A rental firm needs a driverless vehicle that delivers groceries and parcels along city streets and cycle lanes. It lets the vehicles by the month to shops whose staff load them in a hurry, bump them into kerbs and have no mechanic. One person at the depot, with a hoist and hand tools, must be able to exchange a flat battery and replace scraped outer parts.

Two customers' orders travel at once, locked away from each other, and are handed over on the pavement side, the right. People stand close there, so the vehicle must notice them on every side, right up to its skin. It lives outdoors in rain, road spray and full sun, at -10 to 40 °C, and charges from 230 V, 16 A sockets. Losing one low-voltage supply must not take away steering or brakes.

The maker is a vehicle workshop working in metal and plastics. Its lathe cannot swing a road wheel, and it cannot heat-treat castings.

| Target | Value |
|---|---|
| Vehicles a year | 200 |
| Cost to build, without software | $30,000 at most |
| Payload | 150 kg, 75 kg an order |
| Cargo room | 500 litres at least |
| Top speed | 45 km/h |
| Range, laden | 100 km |
| Recharge | 8 h at most |
| Length, width, height | 2.8, 1.25, 2.1 m at most |
| Empty mass | 600 kg at most |
| Turning radius, outer front wheel | 4.5 m at most |
| Slope to climb and park on, laden | 12% |
| Remote stop from top speed | 25 m at most |
| Push or pull on any panel or locked lid | 200 N |

---

## Loads from a 750 kg vehicle

I size for the limit: 600 kg empty plus 150 kg. My estimate is 500 kg empty.

- **Slope of 12%:** 876 N of weight and 110 N of rolling drag make 986 N. On tyres of 285 mm radius that is 281 N m at the axle.
- **45 km/h on the level:** 110 N rolling and about 113 N of air (1.2 m²) need 64 N m.
- **Full stop at 0.8 g:** each front tyre carries about 2.9 kN and brakes with 2.3 kN.

## Where cargo, battery and people go

| Choice | Taken | Rejected | Why it loses |
|---|---|---|---|
| Cargo | Two 280 litre holds on a deck 703 mm up | One low hold between the wheels | 820 × 830 × 440 mm is only 300 litres, and the battery still needs a place |
| Battery | Low, in a drawer to the right | Lifted out from above | Deck and cage would have to come off first |
| Drive | One geared motor on the chassis | Two hub motors | Each must make 140 N m without gears, and adds unsprung mass where bump travel is 38 mm |
| Doors | Hinged under the roof | Side-hung | A 730 mm leaf sweeps 730 mm of pavement; this one reaches 260 mm past the side |
| Large skins | Vacuum-formed | Injection-moulded | At an assumed $150,000 a mould over 600 vehicles, each panel carries $250; ten take $2,500 of the $30,000 |

## A frame that is open on one side

The drawer leaves no lower rail on the right between the wheels. The middle bay therefore works between its top rails and the shelf rails, 280 mm below. At 2.5 g laden, 750 × 9.81 × 2.5 × 1.56 / 8 = 3.6 kN m. That puts 6.4 kN, or 24 MPa, in each 40 × 30 × 2 mm shelf rail. Bending at the open corners comes on top and needs a strain-gauge test. The cross members by the wheels have 3 mm walls, because kerb blows reach them through the spines.

An aluminium cage of 25 mm tube bolts through the deck to the side rails and carries doors, roof and sensor tower.

## Corners that share their parts

Equal double wishbones serve all four wheels, and one upright, turned over, fits either side: one casting tool instead of several. In the 0.8 g stop the lower ball joint takes 2.3 × 371 / 172 = 5.0 kN. Each 20 × 2.5 mm leg then carries 5.7 kN, or 41 MPa. The upper pair bears the spring too: 2.9 kN on a 67 mm lever bends it with 180 MPa, half the yield.

The 16 mm anti-roll bars see their worst with one wheel up and the other down, at an estimated 2.0 kN a link. Levers of 98 and 135 mm give 490 MPa in bending and 340 MPa in torsion, 765 MPa combined. That calls for hardened 42CrMo4.

## Moving, steering and stopping

| Axis | Needed | Given |
|---|---|---|
| Drive, climbing | 281 N m | 50 N m × 10:1 = 500 N m peak |
| Drive, 45 km/h | 64 N m | 5 kW / 43.9 rad/s = 114 N m |
| Rack, steering at a standstill, front brakes off | about 1.0 kN at full lock (an estimated 39 N m a tyre) | 3.5 kN rated |
| Brakes, 0.4 g | 2.9 kN at the road | 3.9 kN: 1.2 kN on a 16 mm plunger is 6 MPa |
| Parking, 12% | 876 N | 32 N m × 10 / 0.285 m = 1.1 kN |

The brake figure takes pads with 0.4 friction at 90 mm radius. Rear pistons of 22 mm against 34 mm in front leave the rear axle 30% of the braking, so the front wheels lock first up to about 0.55 g laden; beyond that the anti-lock valves must hold the rear ones back.

The rack moves 49 mm each way and turns the wheels 32° inside and 26° outside.

## Seeing over its own roof

The top lidar looks out about 1,760 mm above the road. The camera drum under it hides the ground for some 2.4 m ahead of the nose. Two corner lidars, nine ultrasonic sensors and cameras all round cover the near field, and a pressure-sensitive bar at the front stops the vehicle on contact.

## Skins that grow in the sun

ABS expands about 57 millionths per kelvin more than aluminium. At the left panel's end pads, 852 mm out, 50 K makes 2.4 mm, or 3.4 mm if the frame stays cool. A 6 mm bed of elastic adhesive shears by 0.40 or 0.57 of its thickness. Every direct joint from skin to metal gets that bed; whether the adhesive lasts at 0.57 must be shown, or those beds thickened.

A side heated by 50 K on a cool frame grows 949 mm × 80 millionths × 50 = 3.8 mm toward each fascia, and the 240 mm of fascia behind its fixings adds 1 mm. The seams between them are therefore 6 mm; 2 mm would fall 2.8 mm short. The left panel's seams to the caps are still 4 mm: 3.6 mm of its growth and 1.1 mm of theirs close them, so they must become 6 mm too. The roof's seams to the caps close by about 4 mm, all they have, and need the same.

## Materials and processes at 200 a year

| Pieces | Material | Process, and what it asks |
|---|---|---|
| Chassis, wishbones, drawer | S355 | Sawn tube and laser-cut sheet, welded, coated |
| Cage, deck, door frames | Aluminium 6063-T6, 5052-H32 | Sawn, laser-cut, welded; hoops bent before ageing |
| Skins, doors, hatches | ABS, 3 mm | Vacuum-formed, routed, painted; open shapes |
| Windows, lamp mask | Tinted PC | Vacuum-formed, routed; no paint |
| Pods, drum, arch cover, lamp housings | ASA | Injection-moulded; draft and a clear pull |
| Tail lamp bezels, lens bosses, brow | PA12 | Printed in powder; no tool for each shape |
| Uprights | Cast steel | Investment cast, bearing seat bored |
| Wheels | A356 | Gravity die cast, T6 outside the shop, milled because the lathe is too small |
| Hubs, pivot shafts | C45 | Turned or ground bar |
| Anti-roll bars | 42CrMo4 | Bent, eyes forged flat, hardened |
| Brake discs | Stainless 420 | Laser-cut, hardened, ground |

Drive unit, rack, brake actuator, dampers, calipers, battery, slides, latches, lamps, sensors and computer are bought. At this volume their development would not fit the cost.

## Two supplies, one stop chain

The 72 V, 125 Ah pack plugs itself in as the drawer shuts. Two converters, each with a small battery, feed separate 12 V rails; steering, brake and vehicle controller take a lead from both. Stop button, radio stop, contact bar and watchdog sit in one hard-wired chain.

With both rails dead, the motor brake alone would need a grip of about 0.5 when the vehicle is empty. A 12 V, 5 Ah reserve battery therefore takes over brake actuator, stop relay and vehicle controller for 10 s. All four wheels brake with 0.4 g, which takes 3.2 s from 45 km/h, and the motor brake stays off until the vehicle is slow. That draws about 25 A, or 0.07 Ah; the battery's size is there for the current.

Lithium iron phosphate must not be charged below 0 °C, so the pack has a 400 W heater that the charger runs first. From -10 to 5 °C it needs 90 kg × 1 kJ/kg K × 15 K = 1.35 MJ; with an estimated 100 W lost, that takes 1.3 h. Keeping the pack warm leaves 1.7 kW for charging, so a charge in the cold takes 1.3 + 5.3 = 6.6 h, plus taper.

Leads run in a loom at 605 mm height, through grommets in the deck and up the tower's legs. Brake hoses hang in free loops beside the dampers.

## Building and mending it

The chassis is welded and coated; then come drive, rack, corners and anti-roll bars, electronics, battery drawer, deck and cage. Door frames are hung before their skins are bonded, so the gaps can be set on the vehicle. Tower, sensors and wheels come last.

For a battery change, two pins and a lock free the drawer. Two 435 mm stages bring the whole 90 kg pack outside the skin, under the hoist.

## Check against the brief

| Target | Verdict |
|---|---|
| 200 a year | Served by formed skins and welded frames; hours per vehicle to be worked out |
| $30,000 | Not costed; formed skins, shared corners and bought units serve it; a priced parts list must show it |
| 150 kg, 500 litres | Room met, 2 × 280 litres; load to be tested |
| Two orders locked apart, right side | Met in layout: each hold has its own liner and its own door on the right, with a latch at either end |
| 45 km/h | Met by calculation |
| 100 km | To be tested: 9 kWh allows 90 Wh/km, steady driving at 30 km/h takes about 72 (160 N at 85% makes 52, 600 W of electronics 20). Each start to 30 km/h adds about 8.5 Wh, so two a kilometre use up the rest; more need recovered energy or a larger pack |
| 8 h | Met: 9 kWh / 1.8 kW = 5 h, plus taper, at about 9 A from the socket; 6.6 h plus taper at -10 °C |
| Size | Met: 2.49 × 1.13 × 1.83 m, over bar, lidar trays and top lidar |
| 600 kg | Estimated 500 kg; to be weighed |
| 4.5 m | Met: 3.64 m |
| 12% | Met by calculation; long climbs take 281 N m against 160 N m rated, so the motor's time limit must be worked out and heat tested; if it is too short, the motor needs more cooling |
| 25 m | To be tested: 20 m at 0.4 g leaves only 0.4 s for the radio and the brake to respond, and the plunger's full stroke takes 0.2 s of it. If that is too slow, it must brake with 0.5 g, which 3.9 kN allow |
| 200 N | To be tested on every lid and panel |
| One supply lost | Two inputs each; to be tested. The driving computer has only one rail: it needs a second lead, or the vehicle controller must steer the stop without it |
| People close by | Missed at the sides and tail: they have sonars and cameras, but no contact strip; strips wired into the stop chain must be added there, and all sides tested. How they pass wheels, doors and hatches has to be worked out, and how they cover the lidar trays, which stand about 60 mm beyond the sides. People lean there to load, so a touch while it stands must clear without a reset |
| Battery exchange | Pack clears the skin by 27 mm; to be tried by one person |
| Scraped parts | To be tested: fixed skins must be cut from their adhesive, and new ones must cure; if one person can't manage, sides and fascias need screws instead |
| Weather | Charging at -10 °C met by calculation, with the pack's heater. Lower side seams in full sun met by calculation: 6 mm for 4.8 mm of growth; missed at the left panel, 4 mm for 4.7 mm, and nothing to spare at the roof; both need 6 mm. Cold, rain and sun to be tested |

The weak spots are my own trade-offs:

- Short bump travel makes potholes harsh; if groceries suffer in tests, it needs more, and higher arches.
- The high cargo makes it lean: an estimated 2.5° at 0.3 g, tipping near 0.7 g. The tyres can grip at 0.8 g, so the vehicle controller limits speed and steering angle together to stay within 0.3 g, even in a swerve. At 45 km/h that leaves about 1.7° of steering; it is to be tested laden.
- The anti-roll bars' fatigue life at full travel is unproven: 765 MPa, reversed, is more than the steel bears endlessly. The cycles must be counted; a thinner bar, twisted as far, is stressed less.
- With both 12 V rails dead, the reserve battery brakes it but nothing steers it; the steering needs a third supply input with a lead from that battery, and the battery a larger fuse than its 40 A, as together they can draw 55 A. This stop is to be tested.
- The upper rear camera looks about 27° upward and needs a level seat like the front brow's.

The model that follows doesn't have the contact strips for sides and tail yet. No vehicle should go out among people until it feels a touch all round, and until tests show that it holds back in bends and swerves and brakes all four wheels with both rails dead. The seams to the caps must be widened, and heater and seams tested, before it lives outdoors.

design.py (build123d, millimetres) builds the pieces and their assembly, and ends with product, the parts list, where each made piece names the folder of its shop programs. Its other words: bodies: what moves as one, the first standing still; joins: how the copies of a body hold; joints: a tree, each at 0 in the pose drawn; stops: copies that meet at the end of a range; loops: pins that close a linkage; couples: gears, screws, belts and cables; followers: pushed along until they touch; rolls: how it runs on the floor; springs: their two ends; cables: drawn only; order: each copy with the way it comes from, and how far; show: about six seconds of the product at work; along: threaded on before the wire is fixed; bends: pressed aside as the other moves; carries: the load of its use; yearly: how many are made in a year; spec: the ratings, loads, sizes and flows of such a product; drives: what moves each axis; tools: tool points with their payload. Part 1 of 6:

FILE: design.py
"""Driverless street delivery vehicle. x forward, y left, z up; the origin is on the road between the axles."""

import collections
import functools
import math

from build123d import *


# ---- Body. Control rows of its surface: height, tail, nose, half width, depth of the tail's and the nose's corners.
BODY = [
    (-150, -1130, 1130, 425, 60, 80),
    (60, -1192, 1190, 468, 72, 88),
    (280, -1219, 1226, 498, 84, 98),
    (500, -1218, 1226, 507, 100, 121),
    (725, -1193, 1200, 495, 128, 158),
    (950, -1146, 1155, 488, 138, 175),
    (1150, -1075, 1084, 480, 143, 181),
    (1281, -1003, 960, 449, 141, 173),
    (1334, -878, 774, 381, 133, 153),
    (1368, -544, 468, 250, 103, 112),
    (1388, -200, 200, 90, 45, 45),
    (1388, 140, -140, -63, -31, -31),
]
WALL, BOND, SEAM = 3, 0.2, 4  # formed skins, their adhesive film, the gap between two of them
SKIN, OVERLAY = (0, WALL), (-WALL - BOND, -BOND)  # depths under the surface
SILL, BELT, BELT_GAP = 180, 725, 6
WAIST, LEDGE = BELT - BELT_GAP / 2, BELT + BELT_GAP / 2
ARCH_R, ARCH_Z = 322, 290
FASCIA_X, FASCIA_GAP, CAP_X, CAP_LEAN = 952, 6, 900, 11  # a side and a fascia heated by 50 K close 4.8 of their gap
PILLAR_X, ROOF_Y, EAVES_Y = 166, 130, 410  # the roof meets the doors and the pillar on the right, and the left panel at its shoulder
LAP, LAP_W = (WALL + BOND / 2, WALL + 1.6), 36  # a strip is bonded behind each fixed seam
SHOULDER_PULL = 42  # doors and pillar are formed and trimmed this far above the horizontal
DOOR_PULL = 1.6  # and each door so far toward its end, square to its ridge
HATCH_TOP, BATTERY_HATCH, LEFT_HATCH = 613, (-430, 430), (-60, 430)
TRIM_END = (455, 205)
TAIL_HATCH_Z, TAIL_HATCH_Y = 430, (285, 315)
CHARGE_AT, CHARGE_D, MAGNET_Y, MAGNET_T = (-172, 496), 150, 496, 4.5
INLET_FOOT, INLET_SEAL_Y, INLET_SQUEEZE = 90, 495, 1.8
INLET_SCREWS = [(CHARGE_AT[0] + u, CHARGE_AT[1] + v) for u in (-36, 36) for v in (-36, 36)]
SPOILER_REACH = 66
SIDE_SONARS, NOSE_SONARS, TAIL_SONARS = [(-605, 635), (590, 635)], [(-350, 440), (350, 440)], [(-320, 392), (0, 395), (320, 392)]
MARKER_AT = (499, 635)
HEAD_LAMP, TURN_LAMP, STOP_LAMP, BACK_LAMP = (1178, 360, 630), (1210, 250, 548), (-1154, 406, 648), (-1178, 400, 502)
LAMP_D, LAMP_DEPTH, LAMP_HOLE, LAMP_PLATE, TAIL_LAMP_YAW, TAIL_LAMP_SINK = 76, 16, 84, 108, 21, 7
LAMP_SCREW_R, LAMP_THREAD, AIM_GAP, AIM_RING_T = 31, (4, 9.5), 5, 7  # three screws hold each lamp from behind; they tilt a head lamp 1.5 degrees each way on its sponge ring
SENSOR_D, SENSOR_HOLE, CAMERA_WAY = 22, 22.2, 25  # barrels of cameras, sonars and marker lamps
BARB, CLIP_ARM = 0.5, (6, 1)  # each barrel snaps in with two arms, so wide and thick
CAMERA_KEY, KEY_D, KEY_HOLE = 11.6, 3, 3.2  # a key under each camera's flange sets its image level
LOCK_Z, TAIL_LOCK_Z, LEFT_LOCK_X, LOCK_HOLE = 526, 682, 185, 20
LOCK_D, LOCK_FLATS = 19, 16  # standard double-D cam lock barrel
LOCK_REACH, TAIL_LOCK_REACH, LOCK_CAM, CAM_T, CAM_SQUARE = 56, 20, 27, 3, 7
DIMPLE_D, DIMPLE_DEPTH = (30, 44), 5  # each lock's head lies sunk in its hatch, where no pliers can grip it
SCANNER_Z, SPEAKER_Z, SLIT_Z, LENS_Z = 967, 874, 820, 778
SCREEN_SIZE, SCREEN_AT, SCREEN_LEAN, BEZEL_W = (136, 232), (0, -445, 1164), 13, 248
SCREEN_GAP, SCREEN_T, SCREEN_LUG_T = 2, 12, 6
VESA = [(u, v) for u in (-37.5, 37.5) for v in (-37.5, 37.5)]  # VESA MIS-D 75, M4
CARRIER_SCREW_X, CARRIER_SCREW_Y = 118, (5, 35)
FLANK_LENS, FLANK_YAW, FLANK_RIB = (-906, -509, 957), 43, (-930, 5, 1)  # the rib along each pod: its front end, width, height
ANTENNA_AT, ANTENNA_TOP = (-942, 278), 1339
DISH_X, DISH_Z, DISH_W, DISH_FALL, DISH_DRAFT, DISH_BLEND = -836, 1296, 142, 2, 20, 14  # each antenna pod stands in a dish that drains to the rear
FRONT_CAMERAS, MASK_CAMERA_Z, REAR_CAMERA_Z, REVERSING_CAMERA_Z = (990, 1197), 497, 1180, 766
BROW_X, BROW_Z, BROW_W, BROW_RECESS, TEARDROP_Z, TEARDROP_H, TEARDROP_W = 1068, (1172, 1226), (76, 40), 6, 979, 69, (92, 40)
BRAKE_LAMP_X, BRAKE_LAMP_Z = -1068, 1253

# ---- Sensor tower and corner lidars
SOFFIT_Z, SOFFIT_Y, SOFFIT_SLOPE, CORE_T, CORE_W = 1530, 145, 55, 4, 222
ARCH_FOOT, ARCH_TOP, POD_TOP, PUCK_Y = 1270, 1598, 1462, 305
DRUM_R, DRUM_TOP, LIDAR_Z, LIDAR_D = 150, 1688, 1708, 116
DRUM_FLAT, HOOD_Z, HOOD, DRAFT = 140, 1644, (100, 80, 22), 1
DRUM_CAMERAS = [(0, -17, 15), (0, 17, 15), (0, 0, -15), (90, 0, 0), (180, 0, 15), (180, 0, -15), (270, 0, 0)]  # bearing, across, up
MAST, MAST_PLATE, MAST_BOLT_X, LIDAR_SCREW = 50, 6, 55, 34
DRUM_WAY, DRUM_SCREWS = 150, [(x, y) for x in (-80, 80) for y in (-60, 60)]
CARRIER_R, CARRIER_W, CARRIER_Z, DRUM_LEAD_Y = 128, 70, (1603, 1678), -52  # the driving cameras stand on the lidar's mast
CORNER_LIDAR, CORNER_YAW, CORNER_LIDAR_Z, TRAY_Z, LIDAR_ARM_T = (1152, 490), 48, 748, 710, 5
LIDAR_ARM_HOLES, CORNER_SCREWS = (-235, -275), [(0, -35), (0, 35), (35, 0)]
BAR_X, BAR_Z, BAR_STRAIGHT, BAR_R, BAR_SWEEP, BAR_END, BAR_POST_Y = 1240, 244, 600, 400, 16, 65, 215
BAR_W, BAR_H = 20, 25

# ---- Wheels: 135/60 R16 tyres on 4J x 16 rims, three M12 x 1.5 cone-seat bolts on a circle of 100
WHEELBASE, TRACK, TYRE_R, TYRE_W = 1560, 864, 285, 135
AXLE, HUB_Z = WHEELBASE / 2, TYRE_R
BEAD_R, FLANGE_R, RIM_HALF, BOLT_CIRCLE, PILOT_D, CAP_D = 202.8, 220, 51, 100, 56, 46
SEAT_TAPER, SEAT_W, HUMP_Z, LEDGE_R, WELL_R = 5, 14, (32.6, 35), 202, 185.5  # ETRTO contour with two flat humps
SPOKES, SPOKE_CLOCK = 6, {1: 72, -1: 13}
BOLT_SEAT, BOLT_SEAT_D, BOLT_HOLE, PILOT_DEPTH, VALVE_D, VALVE_Z = 27, 26, 13, 14, 11.5, 11
CONE_D, CONE_ANGLE, FINE_PITCH, VALVE_WALL = 22, 60, 1.5, 3.7  # 100 N m gives 28 kN a bolt and 90 MPa on its cone
CAP_GROOVE_D, CAP_GROOVE = 48, (53, 55)  # for the cap's barbs
DISC_D, DISC_T, TONE_R = 220, 5, 70

# ---- Suspension and steering: equal parallel wishbones, so tie rods and half shafts keep their length
KINGPIN_Y, ARM, BALL, CASTER = 355, 220, 86, 4
TRAVEL = (-50, 38)  # at full bump and lock the tyres clear their arches by 10
PIVOT_Y, BAY, ARM_SPREAD = KINGPIN_Y - ARM, 280, 108
BALL_X, BALL_Z = round(BALL * math.sin(math.radians(CASTER)), 2), BALL * math.cos(math.radians(CASTER))
SWING = [round(math.degrees(math.asin(rise / ARM)), 1) for rise in TRAVEL]
LEG_D, PIVOT_D, BUSH_D, SHAFT_D, BUSH_FLANGE = 20, 32, 26, 20, 3
LEG_WALL, LEAD_IN = 2.5, 0.8
SHIM, CAMBER_SLOT = 2, 6  # a shim takes up what the welded bay is longer than its shaft; the upper shafts slide to set 1 degree of camber each way
SEAT_FLOOR, SEAT_RIM, SEAT_HOLE = 3.5, 2.5, 12.5  # a cup on each end of a shaft spreads the bolt's 50 kN over the bare bulkhead, with 100 MPa at most
CAMBER_PLATE, CAMBER_T = 36, 4  # twelve-sided, with its hole off centre: between the cheeks of its guide it fixes the bolt in the slot
SHAFT_L = BAY - SHIM - 2 * SEAT_FLOOR
PIVOT_L = BAY - 2 * (BALL_X + BUSH_FLANGE + SEAT_FLOOR + SEAT_RIM) - 0.4
CUP_D, CUP_BORE, CUP_ENDS, STUD = 54, 40, (-13, 11), 26
STUD_BALL, STUD_NECK, STUD_THREAD, INNER_BALL, SOCKET_D = 28, 17, (16, 15), 22, 30  # the neck bends with 190 MPa in a laden 0.8 g stop, 220 at the rack's peak
RING_GROOVE, RING_T = 37.5, 1.75  # DIN 471 40 x 1.75
STEER_ARM, STEER_LUG, SOCKET, RACK_TRAVEL, RACK_CASE = (100, 50), 8, 23, 49, 75  # 32 degrees at the inner wheel, 26 at the outer
BEARING_Y, BEARING_W, BEARING_D, BEARING_BORE = 32, 23.8, 62, 30  # 3206-2RS; measured outward from the kingpin
SHOULDER_D, CLIP_T, CLIP_GROOVE, CLIP_GROOVE_W = 54, 2, 65, 2.15  # DIN 472 62 x 2
WEB, BOSS_Y, FLANGE = (28, 44), 61, (65, 77)
CALIPER_BOLTS = [(-60, -32), (-60, 32)]
WHEEL_Y = TRACK / 2 - KINGPIN_Y
WHEEL_FACE = FLANGE[1] + DISC_T - WHEEL_Y
CLEVIS_GAP, CLEVIS_T, CLEVIS_EYE, SADDLE_Y, SADDLE_T = 40, 3, 26, 295, 5
SPRING_WIRE, SPRING_D, SPRING_COILS, SPRING_PRELOAD, SEATS = 9, 67, 9, 49, (42, 36)  # 37 N/mm: 20 N/mm at the wheel, level with 100 kg aboard
DAMPER_STROKE, RETAINER_THREAD, RETAINER_T = (-29, 37), 45, 8  # at full droop the spring is still 12 short of free, and presses with 440 N
# The drop links stand on the inner half of the lower wishbones, so that each anti-roll bar bears one wheel at full bump and the other at full droop
ROLL_D, ROLL_BEND, ROLL_X, ROLL_BUSH_Y, ROLL_BUSH, ROLL_TWIST = 16, 32, 170, 132, 30, 15  # its axis is so far from the axle
ROLL_EYE_L, ROLL_EYE_W, ROLL_EYE_T, ROLL_EYE_BLEND, ROLL_EYE_HOLE = 30, 1.96 * ROLL_D, 0.4 * ROLL_D, 1.2 * ROLL_D, 10.5  # its ends are forged flat
STRAP_T, STRAP_W, STRAP_BOLT, STRAP_THREAD = 3, 24, 32, 8
LINK_X, LINK_Y, LINK_L, LINK_BALL, LINK_STUD, LINK_THREAD, LINK_EYE, LINK_LUG_T = 35, 230, 60, 16, 16, (10, 20), 16, 12
LINK_Z = HUB_Z - BALL_Z + LEG_D / 2 + LINK_EYE
ROLL_Z = LINK_Z + math.sqrt(LINK_L**2 - BALL_X**2)
ROLL_REACH, ROLL_ARM_Y = ROLL_X - LINK_X, LINK_Y - LINK_STUD - ROLL_EYE_T / 2
STRAP_BOLTS = [(y, ROLL_Z + z) for y in (-ROLL_BUSH_Y, ROLL_BUSH_Y) for z in (-STRAP_BOLT, STRAP_BOLT)]

# ---- Drive: 96:30 and 75:24 give 10:1, so 45 km/h is 4190 rpm and 50 N m is 500 N m at the axle
INPUT_R, COUNTER_R, PINION_R, FINAL_R = 22.5, 72, 24, 75
COUNTER_Z = FINAL_R + PINION_R
MOTOR_Z = COUNTER_Z + COUNTER_R + INPUT_R
MOUNTS = [(-42, -10), (155, MOTOR_Z)]  # (y, z) of the reducer's and the motor's pair of bushes, one fore and one aft
MOUNT_D, MOUNT_SPAN, MOUNT_THREAD = 40, (82, 132), (12, 25)  # 1500 N/mm across: peak torque puts 1.1 kN on each and winds the unit 0.4 degrees
RACK_BOLTS = [(y, z) for y in (-62, 62) for z in (-25, 25)]
BRAKE_AT, BRAKE_STROKE, BRAKE_INLET = (990, 0), 30, (10, -150, 92)
RESERVOIR_AT, RESERVOIR_OUTLET = (840, -110), (42, 0, 50)  # on the deck, behind the front hold's service cover

# ---- Chassis of 40 x 30 x 2 tube in S355, under 0.6 of yield at 2.5 g laden
TUBE_W, TUBE_H, PLATE, BULKHEAD_T, DECK_T = 30, 40, 3, 5, 3
MEMBER_WALL, WELL_T, BRACE_TOP = 3, 2, 630  # the well members take a kerb's blow from the spines
FRAME_TOP, SHELF_Z = 700, 420
RAIL_Z, FLOOR_Z, DECK_Z = FRAME_TOP - TUBE_H / 2, SILL + TUBE_H / 2, FRAME_TOP + DECK_T
RAIL_BOTTOM, FLOOR_TOP = FRAME_TOP - TUBE_H, SILL + TUBE_H
RAIL_Y, SIDE_Y, SPINE_Y, WELL_X, END_X, SIDE_X, END_Y = 200, 430, 100, 425, 1125, 900, 290
SIDE_FACE, WELL_FACE = SIDE_Y + TUBE_W / 2, WELL_X + TUBE_W / 2
BEAM_TOP = FLOOR_TOP + TUBE_H
LINER_Y, LINER_R, LINER_T, LINER_SCREWS = (225, 474), 285, 2, (255, 345)
LINER_END, TAB_T, LINER_END_SCREWS = 2 * AXLE - WELL_FACE, 2, [(260, 290), (260, 355), (370, 355)]
DRAINS, DRAIN_D, PLUG_D = (-395, 0, 395), 8, 12  # the well members are waxed inside after coating, and then plugged
DECK_GAP, DECK_SEAL_X, DECK_SEAL_Z, END_SEAL_Z = 14, FASCIA_X - 7, FRAME_TOP - 14, FRAME_TOP - 8
DECK_SCREWS = [(x, y) for x in (-1060, -100, 100, 1060) for y in (-RAIL_Y, RAIL_Y)]
DECK_HOLES = [(-960, 0), (0, -110), (960, 0)]
UNDERTRAY_SCREWS, SLIDE_SCREWS, DRAWER_SCREWS = (-300, 50, 300), (-380, 0, 380), (-350, 0, 300)
UNDERTRAY_BOLTS = [(end * WELL_X, end * y) for end in (1, -1) for y in UNDERTRAY_SCREWS]
DRAWER_X, DRAWER_Y, DRAWER_Z, DRAWER_T = 378, (-448, 360), 194, 2
SLIDE_Y, SLIDE_STAGE = (-438, 412), 435  # two stages make 870, which puts the whole pack 27 outside the skin for a hoist
SLIDE_Z, BEAM_Z, RUNNER_Z = FLOOR_Z, 234, 262
DRAWER_PINS, PIN_TURNS = [(end * 355, -385) for end in (1, -1)], 5  # their cones centre the shut drawer and jack it tight; so many turns free it
PIN_L, PIN_CONE, PIN_SEAT_T, PIN_SEAT_HOLE = 25, 3, 5, 5
VENT_CUT, VENT_Y, VENT_Z = 125, 85, 502  # two fans in the front wall blow over the shelf, and out through the rear wall
PACK_X, PACK_Y, PACK_H = 300, (-400, 330), 170
PACK_BOLTS = [(x, y) for x in (-322, 322) for y in (-300, 230)]
DOCK_X, FOOT_SCREW = -230, 48
HINGE_OUT, HINGE_UP, RIB_T, LUG_T = 20, 23, 10, 10  # the hatches' pivots stand so far out from their rail and above its underside
BATTERY_RIBS, LEFT_RIBS, TAIL_RIB_Y = (-250, 250), (20, 350), 100
TAIL_RAIL_X, TAIL_RAIL_Z = -END_X - TUBE_W, TAIL_HATCH_Z + SEAM / 2 + TUBE_H / 2
LEFT_HINGE = (SIDE_FACE + HINGE_OUT, SILL + HINGE_UP)
TAIL_HINGE = (TAIL_RAIL_X - TUBE_W / 2 - HINGE_OUT, TAIL_RAIL_Z - TUBE_H / 2 + HINGE_UP)
PILOT, CLINCH_HOLE, WELD_NUT_HOLE = 3.8, 6.4, 10.5  # for 4.8 tapping screws, M5 self-clinching nuts and the collars of M8 weld nuts
PRESS, BEARING_FIT, BUSH_FIT = 0.06, 0.01, 0.4  # interference of the knurled ball joints, the bearings and the polyurethane bushes
TAP_DRILLS = {5: 4.2, 6: 5, 8: 6.8, 10: 8.5, 12: 10.2, 16: 14.5}
BAR_THREAD, POST_THREAD, SHAFT_THREAD = (8, 20), (6, 14), (12, 30)  # size, depth

# ---- Cage of 25 x 25 x 2 tube, two holds of 280 litres, doors
CAGE, HOOP_TOP, HOOP_R, HOLD, CAGE_FOOT, CAGE_BOLT = 25, 1272, 120, 600, 6, 38
HOOPS = (150, 150 + CAGE + HOLD)
HOLD_X = (HOOPS[0] + HOOPS[1]) / 2
ARCH_RAIL, CAGE_RAILS, CORE_BOLT_X, RIVET_NUT_D = (338, 1268), (60, 280), 70, 11
CORE_WINDOW, BOW_TIP, STRIP_EDGE = (256, ARCH_RAIL[0] + 24), 424, 396
DOOR_HINGE, DOOR_OPEN, NECK_R, POST_L = (-10, 1297), 80, (160, 184), 37
HINGE_FLOAT, HINGE_SHOULDER = 1.1, 12.25  # a welded rib may stand so far either way on its shoulder screw
NECK_ARM, NECK_REST, STOP_R, BUFFER_D = 26, 14, 85, 20  # the gooseneck's arm meets its rubber buffer this far under the horizontal
STRUT_FOOT, STRUT_R, STRUT_ANGLE = (-SIDE_Y, 850), 215, 32  # two struts lift a door with 11 N m shut and 24 open; its weight pulls with 19 and 14, so it rises only once a hand has lifted it 20 degrees
HINGE_BUSH_D, POST_D = 10, 24
DOOR_BARS, DOOR_BAR, RIB_DEPTH, RIB_FOOT = [(-470, 760), (-445, 1150)], 20, 39, 748
HEADER_Y, HEADER_T, HEADER_H = -180, 6, 26
WING_Y, WING_TOP, WING_LEAN, WING_T, WING_EDGE = -475, 1100, 2.7, 4, 22  # its edge is so far from the door's seam
LATCH_AT, LATCH_EAR, LATCH_THROW, LATCH_BITE, RELEASE_AT = (-385, 765), 32, 14, 8, (316, 410)
EJECTOR_STROKE, EJECTOR_SCREW_Y = 30, (-396, -296)  # it sets a released door ajar, for the fingers
HOLD_SCREWS, HOOP_BARS, SERVICE_Y, HOLD_GAP = (780, 1100), (830, 1130), 250, 8
SEAL_T, SEAL_SQUEEZE = 8.5, 2.5
BRACKET_W, BRACKET_T, BRACKET_HOLE, APRON_Z, APRON_SCREW_Y = 36, 2, 12, FLOOR_TOP - 2, 154  # the slot is so far from the foot's end
# Wherever a skin meets metal it lies on a bed of elastic polyurethane so thick that 50 K shear it by less than a half, on the doors by a quarter
BED, BED_SQUEEZE, BEAD_W, PAD_H = 6, 1, 10, 28
WIDE_W, STAY_Y, STAY_Z = 70, 150, HOOP_BARS[1] + CAGE / 2
BRACKETS = {  # lean, flange, foot, width
    "Upper side bracket": (2.3, 62, 100, BRACKET_W),
    "Lower side bracket": (2.2, -45, 100, BRACKET_W),
    "Fascia bracket": (7.5, -39, 100, BRACKET_W),
    "Cap bracket": (9.5, 62, 100, WIDE_W),
    "Apron bracket": (-5, 50, 83, WIDE_W),
    "Front cap stay": (27.3, -45, 281, WIDE_W),
    "Rear cap stay": (22.2, -45, 285, WIDE_W),
}
DECK_BRACKETS = list(BRACKETS)[:4]

# ---- Bought electronics: middle of the foot, size, cooling fins
SHELF_TOP, TRAY_TOP = SHELF_Z + PLATE, FLOOR_TOP + PLATE
CASES = {
    "Distribution box": ([(90, 315, SHELF_TOP)], (240, 170, 100), False),
    "Charger": ([(-230, 280, SHELF_TOP)], (260, 170, 70), True),
    "Converter": ([(-280, 90, SHELF_TOP), (-70, 90, SHELF_TOP)], (150, 100, 55), True),
    "Fuse box": ([(267, 315, SHELF_TOP)], (160, 70, 50), False),
    "Main switch": ([(367, 338, SHELF_TOP)], (70, 76, 50), False),
    "Computer": ([(-190, -280, SHELF_TOP)], (320, 240, 95), True),
    "Vehicle controller": ([(170, 100, SHELF_TOP)], (170, 110, 42), False),
    "Navigation unit": ([(-290, -65, SHELF_TOP)], (100, 80, 40), False),
    "Modem": ([(-130, -65, SHELF_TOP)], (110, 80, 30), False),
    "Sonar controller": ([(30, -50, SHELF_TOP)], (90, 70, 28), False),
    "Inverter": ([(-1020, 0, TRAY_TOP)], (130, 260, 85), True),
    "Small battery": ([(112, -345, SHELF_TOP), (310, -345, SHELF_TOP)], (151, 98, 95), False),  # one to a rail, behind the battery hatch
    "Stop receiver": ([(170, -40, SHELF_TOP)], (90, 70, 28), False),
    "Stop relay": ([(325, -240, SHELF_TOP)], (120, 70, 40), False),
    "Reserve battery": ([(312, 0, SHELF_TOP)], (102, 90, 70), False),  # lies on its side, between the two fans' streams
}
CASE_TURNS = {"Distribution box": 180, "Fuse box": 90, "Main switch": 180}  # these three stand in the left hatch's opening, with their lids and knob clear of their leads
BOARD_AT, BOARD_SIZE, BOARD_HOLES, STANDOFF = (160, -195), (150, 90), [(x, y) for x in (-69, -23, 23, 69) for y in (-40, 40)], 10
BOARD_PLUGS = {"supply": (-46, 34), "bus": (0, 34), "fans": (46, 34), "latches": (-46, -34), "rear lamps": (0, -34), "front lamps": (46, -34)}
COVER_SCREW = 89
HARNESS_Z, LANE, CORE_WINDOW_Z, LIDAR_LEAD_X, EDGE_LEAD_Y = 605, 4, 1322, -105, -80
DOCK_WAY, LOOM_WAY, SONAR_WAY, PIPE_Y, EARTH_AT = (DOCK_X, 392), (0, HARNESS_Z), (385, 635), -122, (-68, 400)
WALL_WAYS = [SONAR_WAY, (-SONAR_WAY[0], SONAR_WAY[1])]
WAYS = {"deck": (60, 60, DECK_T), "shelf": (40, 40, PLATE), "loom": (290, 36, WELL_T), "wall": (32, 32, WELL_T), "core": (64, 40, CORE_T), "drum": (14, 14, 3.4)}  # grommets: length, width, sheet

ADD, CUT, KEEP = Mode.ADD, Mode.SUBTRACT, Mode.INTERSECT
PLAN, END, SIDE = Plane.XY, Plane.YZ, Plane.XZ  # SIDE looks from the right: its depth is -y
BOTH = (-1, 1)


def sin(degrees):
    return math.sin(math.radians(degrees))


def cos(degrees):
    return math.cos(math.radians(degrees))


def tan(degrees):
    return math.tan(math.radians(degrees))


SHOULDER = Plane((0, 0, BELT), x_dir=(1, 0, 0), z_dir=(0, -cos(SHOULDER_PULL), sin(SHOULDER_PULL)))
SCREEN = Plane(SCREEN_AT, x_dir=(1, 0, 0), z_dir=(0, -cos(SCREEN_LEAN), sin(SCREEN_LEAN)))


# ======== Sketches and features ========


def outline(*corners):
    """A polygon; a third number rounds that corner."""
    with BuildSketch() as sketch:
        Polygon(*[c[:2] for c in corners], align=None)
        for u, v, radius in (c for c in corners if len(c) > 2 and c[2]):
            fillet(sketch.vertices().sort_by_distance((u, v, 0))[0], radius)
    return sketch.sketch


def symmetric(*corners):
    """An outline from its right half."""
    return outline(*corners, *[(-c[0], *c[1:]) for c in reversed(corners) if c[0]])


def oblong(u, v, radius=0):
    return outline((u[0], v[0], radius), (u[1], v[0], radius), (u[1], v[1], radius), (u[0], v[1], radius))


def centred(width, height, radius=0, at=(0, 0)):
    return oblong(about(at[0], width), about(at[1], height), radius)


def about(middle, size):
    return middle - size / 2, middle + size / 2


def disc(d, at=(0, 0)):
    with BuildSketch() as sketch:
        with Locations(tuple(at)):
            Circle(d / 2)
    return sketch.sketch


def slot(a, b, width):
    with BuildSketch() as sketch:
        SlotCenterPoint(((a[0] + b[0]) / 2, (a[1] + b[1]) / 2), tuple(b), width)
    return sketch.sketch


def cable_way(name, at=(0, 0), grow=0):
    length, width, _ = WAYS[name]
    ends = [(u, at[1]) for u in about(at[0], length - width)]
    return slot(*ends, width + 2 * grow) if length > width else disc(width + 2 * grow, at)


def hexagon(flats):
    with BuildSketch() as sketch:
        RegularPolygon(flats / 2, 6, major_radius=False)
    return sketch.sketch


def folded(line, thickness, radius=None):
    """The section of a bent sheet: the metal lies to the left of the line."""
    radius, points = radius or thickness, [Vector(p) for p in line]
    ways = [(b - a).normalized() for a, b in zip(points, points[1:])]
    near, far = [], []
    for point, a, b in zip(points, ways[:1] + ways, ways + ways[-1:]):
        turn = a.cross(b).Z
        across = point + Vector(-a.Y - b.Y, a.X + b.X) * (thickness / (1 + a.dot(b)))
        radii = (0, 0) if abs(turn) < 1e-9 else (radius + thickness, radius) if turn > 0 else (radius, radius + thickness)
        near.append((point.X, point.Y, radii[0]))
        far.append((across.X, across.Y, radii[1]))
    return outline(*near, *reversed(far))


def prism(sketch, plane, span, mode=ADD):
    extrude(plane.offset(min(span)) * sketch, max(span) - min(span), dir=plane.z_dir, mode=mode)


def block(x, y, z, mode=ADD, radius=0):
    prism(oblong(x, y, radius), PLAN, z, mode)


def rounds(d, places, plane, span, mode=ADD):
    """Round bosses, pins or bores square to a plane."""
    add([Solid.make_cylinder(d / 2, max(span) - min(span), Plane(plane.from_local_coords((u, v, min(span))), z_dir=plane.z_dir)) for u, v in places], mode=mode)


def holes(d, places, plane=PLAN, span=(-2000, 2000)):
    rounds(d, places, plane, span, CUT)


def barrel(d, span, mode=ADD):
    rounds(d, [(0, 0)], PLAN, span, mode)


def turned(*profile, mode=ADD):
    """Revolves (radius, z) about z."""
    revolve(SIDE * outline(*profile), Axis.Z, mode=mode)


def lofted(plane, sections, ruled=False):
    """A solid through (depth, sketch) sections."""
    return Solid.make_loft([(plane.offset(depth) * sketch).face().outer_wire() for depth, sketch in sections], ruled)


def plate(sketch, thickness, *bores):
    """A flat piece with (diameter, places) holes."""
    with BuildPart() as part:
        extrude(sketch, thickness)
        for d, places in bores:
            holes(d, places)
    return part.part


def other_hand(piece):
    with BuildPart() as part:
        add(piece.mirror(SIDE), clean=False)
    return part.part


def facing(point, way):
    """A place whose z points that way and whose x is level."""
    way = Vector(way)
    level = Vector(0, 0, 1).cross(way)
    return Plane(point, x_dir=level if level.length > 1e-6 else (1, 0, 0), z_dir=way).location


def sided(point, side):
    return point[0], side * abs(point[1]), *point[2:]


# ======== The body's surface ========


def ring(z, tail, nose, half, tail_corner, nose_corner):
    """The 24 control points of one row, from the nose round the left side."""

    def quarter(end, corner):
        return [(end, 0), (end - 0.08 * corner, 0.42 * half), (end - 0.3 * corner, 0.82 * half), (end - 1.1 * corner, 0.968 * half), (0.62 * end, 0.994 * half), (0.3 * end, half)]

    left = quarter(nose, nose_corner) + [(0, half)] + quarter(tail, -tail_corner)[::-1]
    return [(x, y, z) for x, y in left + [(x, -y) for x, y in left[-2:0:-1]]]


NET = [ring(*row) for row in BODY]


def surface(u, v, reach):
    """A point of the cubic B-spline over NET. reach draws the top of the tail out into the spoiler."""

    def weights(t):
        return (1 - t) ** 3 / 6, (3 * t**3 - 6 * t * t + 4) / 6, (-3 * t**3 + 3 * t * t + 3 * t + 1) / 6, t**3 / 6

    def ease(t):
        t = min(max(t, 0), 1)
        return t * t * (3 - 2 * t)

    i, j = math.floor(u), min(int(v), len(NET) - 4)
    terms = [(a * b, NET[j + m][(i + k - 1) % 24]) for k, a in enumerate(weights(u - i)) for m, b in enumerate(weights(v - j))]
    x, y, z = (sum(w * p[axis] for w, p in terms) for axis in range(3))
    return Vector(x - reach * ease((-x - 830) / 170) * ease((z - 1085) / 210), y, z)


@functools.cache
def grid(reach):
    """Rows of points on the surface, each with its normal."""

    def spot(u, v):
        point = surface(u, v, reach)
        return point, (surface(u + 1e-4, v, reach) - point).normalized().cross((surface(u, v + 1e-4, reach) - point).normalized()).normalized()

    first, steps = (4, 5) if reach else (0, 3)
    return [[spot(i / steps, j / steps) for i in range(24 * steps)] for j in range(first * steps, (len(NET) - 3) * steps + 1)]


@functools.cache
def body(depth=0, reach=0):
    """All that lies deeper than this under the surface."""
    rows = [[point - normal * depth for point, normal in row] for row in grid(reach)]
    for row, z in ((rows[0], grid(reach)[0][0][0].Z), (rows[-1], rows[-1][0].Z)):
        row[:] = [Vector(p.X, p.Y, z) for p in row]
    return Solid.make_loft([Wire([Edge.make_spline(row, periodic=True, parameters=list(range(len(row) + 1)))]) for row in rows])


@functools.cache
def shell(outside, inside, reach=0):
    """The layer between two depths."""
    faces, rims = [], []
    for depth in (outside, inside):
        floor, crown = body(depth, reach).faces().filter_by(GeomType.PLANE).sort_by(Axis.Z)
        faces += [crown, *body(depth, reach).faces().filter_by(GeomType.BSPLINE)]
        rims.append(floor.outer_wire())
    return Solid(Shell([*faces, Face(rims[0], rims[1:])]))


@functools.cache
def pierce(start, way, depth=0):
    """Where a ray from inside leaves the body, and the normal there."""
    hits = [hit for face in body(depth).faces() for hit in face.find_intersection_points(Axis(start, way))]
    return max(hits, key=lambda hit: hit[0].dot(Vector(way)))


def on_side(side, x, z, depth=0):
    return facing(*pierce((x, 0, z), (0, side, 0), depth))


def on_end(end, y, z, depth=0):
    return facing(*pierce((0, y, z), (end, 0, 0), depth))


def seam_x(z):
    """The leaning seam between the caps and the doors."""
    return CAP_X - (z - BELT) * tan(CAP_LEAN)


def from_shoulder(point, view=SHOULDER):
    local = view.to_local_coords(point)
    return local.X, local.Y


def on_pillar(x, z):
    return from_shoulder(pierce((x, 0, z), (0, -1, 0), WALL / 2)[0])


def shoulder_outline(back, front, grow=0, view=SHOULDER):
    """An upper right panel seen along its pull. back and front give x at each height."""
    y, z = -(ROOF_Y + SEAM - grow), LEDGE + SEAM / 2 - grow

    def upward(edge):
        return [pierce((edge(z), y, z), ((edge(z + 1) - edge(z)) * sin(a), -cos(a), sin(a)), WALL / 2)[0] for a in (0, 16, 30, 41, 49, 55, 59, 63, 67, 72, 78, 84, 90)]

    def along(a, b, way):
        return [a, *(pierce((a.X + (b.X - a.X) * k / 8, y, z), way, WALL / 2)[0] for k in range(1, 8)), b]

    aft, fore = upward(lambda h: back(h) + SEAM / 2 - grow), upward(lambda h: front(h) - SEAM / 2 + grow)
    with BuildSketch() as sketch:
        with BuildLine():
            for points in (aft, fore, along(aft[0], fore[0], (0, -1, 0)), along(aft[-1], fore[-1], (0, 0, 1))):
                Spline(*(from_shoulder(point, view) for point in points))
        make_face()
    return sketch.sketch


def door_view(end):
    return Plane(facing(SHOULDER.origin, SHOULDER.z_dir + (end * tan(DOOR_PULL), 0, 0)))


def door_outline(end, grow=0):
    edges = [lambda z: end * PILLAR_X, lambda z: end * seam_x(z)]
    return shoulder_outline(*edges[::end], grow, door_view(end))


def skin(sketch, plane, span, layer=SKIN):
    """The part of a layer that lies behind a sketch."""
    add(shell(*layer), clean=False)
    extrude(plane.offset(min(span)) * sketch, max(span) - min(span), dir=plane.z_dir, mode=KEEP, clean=False)


def ports(d, places):
    """Holes drilled square to the skin."""
    add([place * Pos(0, 0, -14) * Solid.make_cylinder(d / 2, 22) for place in places], mode=CUT, clean=False)


def keyed(places):
    """The holes for cameras and for their keys."""
    return (KEY_HOLE, [place * Pos(CAMERA_KEY, 0) * Rot(0, 0, 180) for place in places]), (SENSOR_HOLE, places)


def panel(sketch, plane, span, layer=SKIN, *drilled):
    with BuildPart() as part:
        skin(sketch, plane, span, layer)
        for d, places in drilled:
            ports(d, places)
    return part.part


def moulding(forms, *drilled):
    """What lies in the first form, the cavity's, and outside the others, which make up the core."""
    with BuildPart() as part:
        add(forms[0], clean=False)
        for form in forms[1:]:
            add(form, mode=CUT, clean=False)
        for d, places in drilled:
            ports(d, places)
    return part.part


def cone(place, diameters, span):
    return place * Pos(0, 0, span[0]) * Solid.make_cone(diameters[0] / 2, diameters[1] / 2, span[1] - span[0])


RIGHT, LEFT, ACROSS, NOSE, TAIL, ABOVE = (300, 600), (-600, -300), (-600, 600), (800, 1400), (-1400, -800), (100, 900)


# ======== Lower skins ========


def wheel_arches():
    return [slot((x, ARCH_Z), (x, 0), 2 * ARCH_R) for x in (-AXLE, AXLE)]


def hatch_outline(span, radius, grow):
    return outline((span[0] - grow, SILL - 2 * max(grow, 0)), (span[1] + grow, SILL - 2 * max(grow, 0)), (span[1] + grow, HATCH_TOP + grow, radius + grow), (span[0] - grow, HATCH_TOP + grow, radius + grow))


def tail_hatch_outline(grow):
    return symmetric((TAIL_HATCH_Y[0] + grow, TAIL_HATCH_Z - grow, 30 + grow), (TAIL_HATCH_Y[1] + grow, WAIST + 2 * max(grow, 0)))


def lower_side(side, *openings):
    sketch = oblong(about(0, 2 * FASCIA_X - FASCIA_GAP), (SILL, WAIST)) - wheel_arches() - openings
    return panel(sketch, SIDE, LEFT if side > 0 else RIGHT, SKIN, (SENSOR_HOLE, [on_side(side, *at) for at in (*SIDE_SONARS, MARKER_AT)]))


def make_right_side():
    return lower_side(-1, hatch_outline(BATTERY_HATCH, 65, SEAM / 2))


def make_left_side():
    return lower_side(1, hatch_outline(LEFT_HATCH, 14, SEAM / 2), disc(CHARGE_D + 3, CHARGE_AT))


def lock_hole(at):
    with BuildSketch() as sketch:
        add(disc(LOCK_HOLE, at) & centred(LOCK_FLATS + 0.3, 2 * LOCK_HOLE, at=at))
        fillet(sketch.vertices(), 3.5)
    return sketch.sketch


def lock_places():
    """On the floors of the dimples."""
    return [place * Pos(0, 0, -DIMPLE_DEPTH) for place in (on_side(-1, 0, LOCK_Z), on_side(1, LEFT_LOCK_X, LOCK_Z), on_end(-1, 0, TAIL_LOCK_Z))]


def dimple(lock, wall=0):
    """The hollow round a lock, or with a wall the bulge behind it."""
    floor, flare, height = DIMPLE_D[0] + 2 * wall / 3, (DIMPLE_D[1] - DIMPLE_D[0]) / DIMPLE_DEPTH, DIMPLE_DEPTH + 1
    return cone(lock, (floor, floor + flare * height), (-wall, height - wall))


def hatch(sketch, plane, span, lock):
    middle = plane.to_local_coords((lock * Pos(0, 0, -WALL / 2)).position)
    with BuildPart() as part:
        skin(sketch, plane, span)
        add(dimple(lock, WALL), clean=False)
        add(dimple(lock), mode=CUT, clean=False)
        extrude(plane.offset(span[0]) * lock_hole((middle.X, middle.Y)), span[1] - span[0], dir=plane.z_dir, mode=CUT, clean=False)
    return part.part


def make_battery_hatch():
    return hatch(hatch_outline(BATTERY_HATCH, 65, -SEAM / 2), SIDE, RIGHT, lock_places()[0])


def make_left_hatch():
    return hatch(hatch_outline(LEFT_HATCH, 14, -SEAM / 2), SIDE, LEFT, lock_places()[1])


def make_tail_hatch():
    return hatch(tail_hatch_outline(-SEAM / 2), END, TAIL, lock_places()[2])


def make_charge_cap():
    return plate(disc(CHARGE_D), WALL)


def sill_trim(span, side):
    sketch = symmetric((TRIM_END[0], SILL), TRIM_END, (400, TRIM_END[1], 10), (338, 293, 20)) & oblong(span, (0, BELT))
    return panel(sketch, SIDE, side, OVERLAY)


def make_right_sill_trim():
    return sill_trim((BATTERY_HATCH[0] + SEAM / 2, BATTERY_HATCH[1] - SEAM / 2), RIGHT)


def make_left_sill_trim():
    return sill_trim((-500, LEFT_HATCH[0] - SEAM / 2), LEFT)


def make_hatch_sill_trim():
    return sill_trim((LEFT_HATCH[0] + SEAM / 2, LEFT_HATCH[1] - SEAM / 2), LEFT)


SILL_END = ((BATTERY_HATCH[1] + SEAM / 2, TRIM_END[0]), (SILL, TRIM_END[1]))


def make_sill_end():
    """The trim's tip, which stays on the side beyond a hatch's seam."""
    return plate(centred(*[high - low for low, high in SILL_END], 1), WALL)


def fascia(end, openings, sonars):
    with BuildPart() as part:
        skin(oblong(sorted((end * (FASCIA_X + FASCIA_GAP / 2), end * 1300)), (SILL, WAIST)) - wheel_arches(), SIDE, ACROSS)
        prism(openings, END, (end * 1020, end * 1300), CUT)
        ports(SENSOR_HOLE, [on_end(end, *at) for at in sonars])
    return part.part


def lamp_openings(*lamps):
    return [disc(LAMP_HOLE, (place.position.Y, place.position.Z)) for lamp in lamps for place in lamp_places(lamp)]


def bar_openings():
    return [disc(d, (y, BAR_Z)) for d, y in ((26, -BAR_POST_Y), (26, BAR_POST_Y), (14, EDGE_LEAD_Y))]


def nose_openings():
    air_inlet = oblong((-180, 180), (478, 655), 20)  # behind the mask
    return air_inlet + bar_openings() + lamp_openings(HEAD_LAMP, TURN_LAMP)


def tail_openings():
    return tail_hatch_outline(SEAM / 2) + lamp_openings(STOP_LAMP, BACK_LAMP)


def make_nose_fascia():
    return fascia(1, nose_openings(), NOSE_SONARS)


def make_tail_fascia():
    return fascia(-1, tail_openings(), TAIL_SONARS)


def make_lamp_mask():
    grille = [disc(9, (side * (62 + 28 * column + 14 * (row % 2)), 530 + 21 * row)) for side in BOTH for row in range(6) for column in range(4)]
    sketch = symmetric((365, 462, 130), (440, 590, 150), (452, WAIST)) - lamp_openings(HEAD_LAMP, TURN_LAMP) - grille
    return panel(sketch, END, NOSE, OVERLAY, *keyed([on_end(1, 0, MASK_CAMERA_Z, OVERLAY[0])]))


def make_front_valance():
    sketch = symmetric((452, SILL), (452, 204), (428, 204, 8), (392, 328, 45)) - bar_openings()
    return panel(sketch, END, NOSE, OVERLAY)


def make_rear_valance():
    return panel(symmetric((440, SILL), (440, 205), (422, 205, 8), (385, 340, 30)), END, TAIL, OVERLAY)


def make_right_reflector():
    return panel(oblong((-372, -222), (282, 326), 14), END, TAIL, (OVERLAY[0] - 5, OVERLAY[0] - BOND / 2))


def make_left_reflector():
    return other_hand(make_right_reflector())


def lamp_place(lamp, side):
    return facing(sided(lamp, side), (1, 0, 0) if lamp[0] > 0 else (-cos(TAIL_LAMP_YAW), side * sin(TAIL_LAMP_YAW), 0))


def lamp_screws():
    return [(LAMP_SCREW_R * sin(angle), LAMP_SCREW_R * cos(angle)) for angle in (0, 120, 240)]


def tail_bezel(lamp):
    bore, sleeve = LAMP_D / 2 + 0.05, -9 - TAIL_LAMP_SINK
    with BuildPart() as outside:
        turned((0, sleeve), (bore, sleeve), (bore + 0.15, 1), (47, 1, 5), (78, -75), (0, -75))
    with BuildPart() as room:
        turned((0, sleeve), (bore + 2, sleeve), (bore + 2.3, 1 - WALL), (45, 1 - WALL, 2), (74.4, -74), (0, -74))
    floor, place = -TAIL_LAMP_SINK - LAMP_DEPTH, lamp_place(lamp, -1)
    with BuildPart() as cup:
        turned((25, floor), (bore + 0.2, floor), (bore + 0.2, -1), (bore + 2.4, -1), (bore + 2, floor - WALL), (25, floor - WALL))
        holes(4.5, lamp_screws())
    with BuildPart() as part:
        add(moulding((place * outside.part, place * room.part, body(-BOND / 2))), clean=False)
        add(place * cup.part, clean=False)
    return part.part


def make_right_stop_bezel():
    return tail_bezel(STOP_LAMP)


def make_left_stop_bezel():
    return other_hand(make_right_stop_bezel())


def make_right_reverse_bezel():
    return tail_bezel(BACK_LAMP)


def make_left_reverse_bezel():
    return other_hand(make_right_reverse_bezel())


def lamp_housing_forms():
    lamps = [lamp_place(lamp, -1) for lamp in (HEAD_LAMP, TURN_LAMP)]
    ends = [(-y, z) for _, y, z in (HEAD_LAMP, TURN_LAMP)]
    with BuildPart() as outside:
        add(lofted(END, [(1100, slot(*ends, LAMP_PLATE + 4)), (1240, slot(*ends, LAMP_PLATE - 1))], ruled=True))
        add(body(OVERLAY[0] - BOND - WALL), mode=KEEP, clean=False)
        add([cone(place, (83.6, 82), (-50, 0)) for place in lamps], clean=False)
        add([cone(place, (LAMP_D + 0.3, LAMP_D + 2.3), (-LAMP_DEPTH, 50)) for place in lamps], mode=CUT, clean=False)
    with BuildPart() as inside:
        add(body(OVERLAY[0] - BOND), clean=False)
        add([cone(place, (81.8, 84), (-36, 40)) for place in lamps], mode=CUT, clean=False)
        add([cone(place, (LAMP_D + 1, LAMP_D), (-50, -LAMP_DEPTH - WALL)) for place in lamps], clean=False)
    pins = [((0, 0), (51, 50)), *[(at, (5, 4.5)) for at in lamp_screws()]]
    return outside.part, inside.part, *[cone(place * Pos(*at), diameters, (-30, -LAMP_DEPTH)) for place in lamps for at, diameters in pins]


def make_right_lamp_housing():
    return moulding(lamp_housing_forms())


def make_left_lamp_housing():
    return other_hand(make_right_lamp_housing())


def make_belt_seal():
    # Drawn as the skins squeeze it, to seven tenths of its free height
    ends, flanks, step = LEDGE + 0.2, LEDGE + SEAM / 2 - 0.3, CAP_X - SEAM
    sketch = outline((-1300, WAIST), (1020, WAIST), (1020, ends), (step, ends), (step, flanks), (-step, flanks), (-step, ends), (-1300, ends))
    return panel(sketch, SIDE, ACROSS, (0.5, WALL))


def seal(ring, rebate, plane, span):
    """Its stiff carrier is bonded behind the skins round an opening; the lid squeezes its sponge bead"""
    with BuildPart() as part:
        skin(ring, plane, span, (WALL - SEAL_SQUEEZE, WALL - SEAL_SQUEEZE + SEAL_T))
        add(panel(rebate, plane, span, (0, WALL + BOND)), mode=CUT, clean=False)
    return part.part


def hatch_seal(span, radius, side):
    """Open below, where water drains."""
    ring = (hatch_outline(span, radius, 12) - hatch_outline(span, radius, -8)) & oblong(about(0, 2 * WELL_FACE - 12), (FLOOR_TOP, BELT))
    return seal(ring, hatch_outline(span, radius, 20) - hatch_outline(span, radius, -3), SIDE, side)


def make_battery_hatch_seal():
    return hatch_seal(BATTERY_HATCH, 65, RIGHT)


def make_left_hatch_seal():
    return hatch_seal(LEFT_HATCH, 14, LEFT)


# ======== Upper skins ========


def cap_outline(end):
    return outline((end * (seam_x(LEDGE) + SEAM / 2), LEDGE), (end * 1300, LEDGE), (end * 1300, 1400), (end * (seam_x(1400) + SEAM / 2), 1400))


def cap_seam(end):
    """The plane of a cap's rim; its y runs up from the belt."""
    return Plane(facing((end * (CAP_X + SEAM / 2), 0, BELT), (end * cos(CAP_LEAN), 0, sin(CAP_LEAN))))


def make_front_cap():
    with BuildPart() as part:
        skin(cap_outline(1), SIDE, ACROSS)
        ports(CAMERA_WAY, [on_end(1, 0, z, OVERLAY[0]) for z in FRONT_CAMERAS])
    return part.part


def make_front_window():
    lower, upper = (on_end(1, 0, z, OVERLAY[0]) for z in FRONT_CAMERAS)
    return panel(symmetric((335, 748, 50), (305, 1228, 75)), END, NOSE, OVERLAY, *keyed([lower]), (CAMERA_WAY, [upper]))


def brow_lens():
    return facing((BROW_X - BROW_RECESS, 0, FRONT_CAMERAS[1]), (1, 0, 0))

def make_camera_brow():
    """The hood at the top of the front window, whose camera looks level."""

    def section(wall):
        return symmetric((BROW_W[0] / 2 - 1.4 * wall, BROW_Z[0] + wall, 6 - wall), (BROW_W[1] / 2 - 0.7 * wall, BROW_Z[1] - wall, 20 - wall))

    with BuildPart() as part:
        prism(section(0), END, (950, BROW_X))
        prism(section(WALL), END, (BROW_X - BROW_RECESS, BROW_X), CUT)
        prism(section(5), END, (950, BROW_X - BROW_RECESS - WALL), CUT)
        for d, places in keyed([brow_lens()]):
            ports(d, places)
        add(body(OVERLAY[0] - BOND / 2), mode=CUT, clean=False)
    return part.part


def make_camera_bezel():
    """The drop-shaped rim round the lower front camera."""

    def drop(inset):
        return symmetric((TEARDROP_W[0] / 2 - 1.47 * inset, inset - TEARDROP_H / 2, 18 - inset), (TEARDROP_W[1] / 2 - 0.68 * inset, TEARDROP_H / 2 - inset, 22 - inset))

    return plate(drop(0) - drop(4), WALL)


@functools.cache
def dished_body(depth=0, reach=0):
    """The body with the antennas' two dishes blended into it."""
    under = depth - OVERLAY[0] + (0 if reach else 1)  # the rear cap's dishes stand 1 clear of the spoiler's
    out = under * tan(45 - DISH_DRAFT / 2)
    with BuildPart() as dish:
        floor = offset(outline((0, -DISH_W / 2, 56), (0, DISH_W / 2, 56), (-260, DISH_W / 2 + 14, 20), (-260, -DISH_W / 2 - 14, 20)), out)
        extrude(PLAN.offset(-under) * floor, 55, taper=-DISH_DRAFT)
        fillet(dish.faces().sort_by(Axis.Z)[0].edges(), DISH_BLEND / 2 + under)
    solid = body(depth, reach)
    for side in BOTH:
        solid = solid.cut(Pos(DISH_X, side * ANTENNA_AT[1], DISH_Z) * Rot(0, -DISH_FALL, 0) * dish.part).solid()
    return solid.fillet(DISH_BLEND - under, [edge for rim in solid.faces().filter_by(GeomType.BSPLINE).sort_by(SortBy.AREA)[-1].inner_wires() for edge in rim.edges()])


def dished_skin(sketch, outside, inside, reach=0):
    prism(sketch, SIDE, ACROSS)
    add(dished_body(outside, reach), mode=KEEP, clean=False)
    add(dished_body(inside, reach), mode=CUT, clean=False)


def make_rear_cap():
    with BuildPart() as part:
        dished_skin(cap_outline(-1), *SKIN)
        ports(CAMERA_WAY, [on_end(-1, 0, REAR_CAMERA_Z, OVERLAY[0]), lens_bosses()[1]])
        ports(20, [on_end(-1, 0, BRAKE_LAMP_Z), *(on_side(side, -950, FLANK_LENS[2]) for side in BOTH)])  # cable ways
        ports(20, [facing(*pierce((*sided(ANTENNA_AT, side), BELT), (0, 0, 1))) for side in BOTH])
    return part.part


def make_rear_window():
    sketch = symmetric((428, 822, 70), (446, 1000, 400), (436, 1135, 60), (340, 1196, 150), (200, 1236, 200))
    return panel(sketch, END, TAIL, OVERLAY, *keyed([on_end(-1, 0, REAR_CAMERA_Z, OVERLAY[0])]))


def spoiler_outline():
    seam = [(-seam_x(z) - SEAM / 2, z) for z in (1400, 1105)]
    return outline(*seam, (-948, 1121, 15), (-1000, 1188, 200), (-1045, 1224, 60), (-1150, 1230), (-1150, 1400))


def make_spoiler():
    with BuildPart() as part:
        dished_skin(spoiler_outline(), *OVERLAY, SPOILER_REACH)
        holes(12, [sided(ANTENNA_AT, side) for side in BOTH])  # cable ways
        holes(12, [(0, BRAKE_LAMP_Z)], END, TAIL)
    return part.part


def make_brake_lamp():
    return panel(slot((-115, BRAKE_LAMP_Z), (115, BRAKE_LAMP_Z), 26), END, TAIL, (OVERLAY[0] - 7, OVERLAY[0] - BOND, SPOILER_REACH))


def make_roof():
    right, left = SEAM / 2 - ROOF_Y, EAVES_Y - SEAM / 2
    across = [left - (left - right) * (k / 10) ** 1.5 for k in range(11)]
    back, front = ([pierce((end * (CAP_X - SEAM / 2), y, BELT), (-end * tan(CAP_LEAN), 0, 1), WALL / 2)[0] for y in across] for end in BOTH)
    with BuildSketch() as sketch:
        with BuildLine():
            for edge in (back, front):
                Spline(*[(p.X, p.Y) for p in edge])
            for k in (0, -1):
                Line((back[k].X, back[k].Y), (front[k].X, front[k].Y))
        make_face()
        add(oblong(about(0, CORE_W + 8), CORE_WINDOW, 4), mode=CUT)
    return panel(sketch.sketch, PLAN, (1200, 1400))


def make_eaves_strip():
    return panel(centred(2 * BOW_ENDS[1], LAP_W * cos(40), at=(0, EAVES_Y)), PLAN, (1200, 1400), LAP)


def make_pillar_strip():
    return panel(centred(2 * BOW_ENDS[0], LAP_W, at=(0, -ROOF_Y - 1)), PLAN, (1200, 1400), LAP)


def cap_strip(end):
    """From the left belt over the roof to the door's seal; at the crown it lies against the bow's bead."""
    edges = [(end * (seam_x(z) + way * LAP_W / 2), z) for way, heights in ((-1, (LEDGE, 1400)), (1, (1400, LEDGE))) for z in heights]
    sketch = outline(*edges) & oblong(sorted((end * BOW_ENDS[1], end * 1300)), (0, 1400))
    return panel(sketch, SIDE, (-600, ROOF_Y - 11), LAP)


def make_front_cap_strip():
    return cap_strip(1)


def make_rear_cap_strip():
    return cap_strip(-1)


def make_front_door():
    return panel(door_outline(1), door_view(1), ABOVE)


def make_rear_door():
    return panel(door_outline(-1), door_view(-1), ABOVE)


def door_seal(end):
    return seal(door_outline(end, 14) - door_outline(end, -9), door_outline(end, 20) - door_outline(end, -4.2), door_view(end), ABOVE)


def make_front_door_seal():
    return door_seal(1)


def make_rear_door_seal():
    return door_seal(-1)


def core_window():
    """Where the arch's core and its cables pass through the shoulder"""
    return oblong(about(0, CORE_W + 8), [from_shoulder(pierce((0, -y, BELT), (0, 0, 1))[0])[1] for y in CORE_WINDOW[::-1]], 4)


def make_left_panel():
    y, low = EAVES_Y + SEAM / 2, LEDGE + SEAM / 2
    eaves = [pierce((k / 8 * (CAP_X - SEAM / 2), y, BELT), (-k / 8 * tan(CAP_LEAN), 0, 1), WALL / 2)[0] for k in range(-8, 9)]
    return panel(rib_outline([(p.X, p.Z) for p in eaves], *[(end * (seam_x(low) - SEAM / 2), low) for end in (1, -1)]), SIDE, LEFT)


def make_pillar():
    def window(half, low, high, radius):
        return oblong((-half, half), (on_pillar(0, low)[1], on_pillar(0, high)[1]), radius)

    grille = []
    for column in range(-4, 5):
        for z in (-33, -11, 11, 33) if abs(column) in (0, 2) else (-11, 11) if abs(column) == 4 else (-22, 0, 22) if abs(column) == 3 else (-30, 0, 30):
            half = 9 if abs(column) == 1 else 5
            grille.append(slot(on_pillar(10 * column, SPEAKER_Z + z - half), on_pillar(10 * column, SPEAKER_Z + z + half), 4.5))
    openings = [core_window(), window(76, 1040, 1298, 6), window(25, SCANNER_Z - 24, SCANNER_Z + 24, 4), slot(on_pillar(-21, SLIT_Z), on_pillar(21, SLIT_Z), 4.5)]
    sketch = shoulder_outline(lambda z: -PILLAR_X, lambda z: PILLAR_X) - openings - grille
    return panel(sketch, SHOULDER, ABOVE, SKIN, (CAMERA_WAY, [on_side(-1, 0, LENS_Z)]))
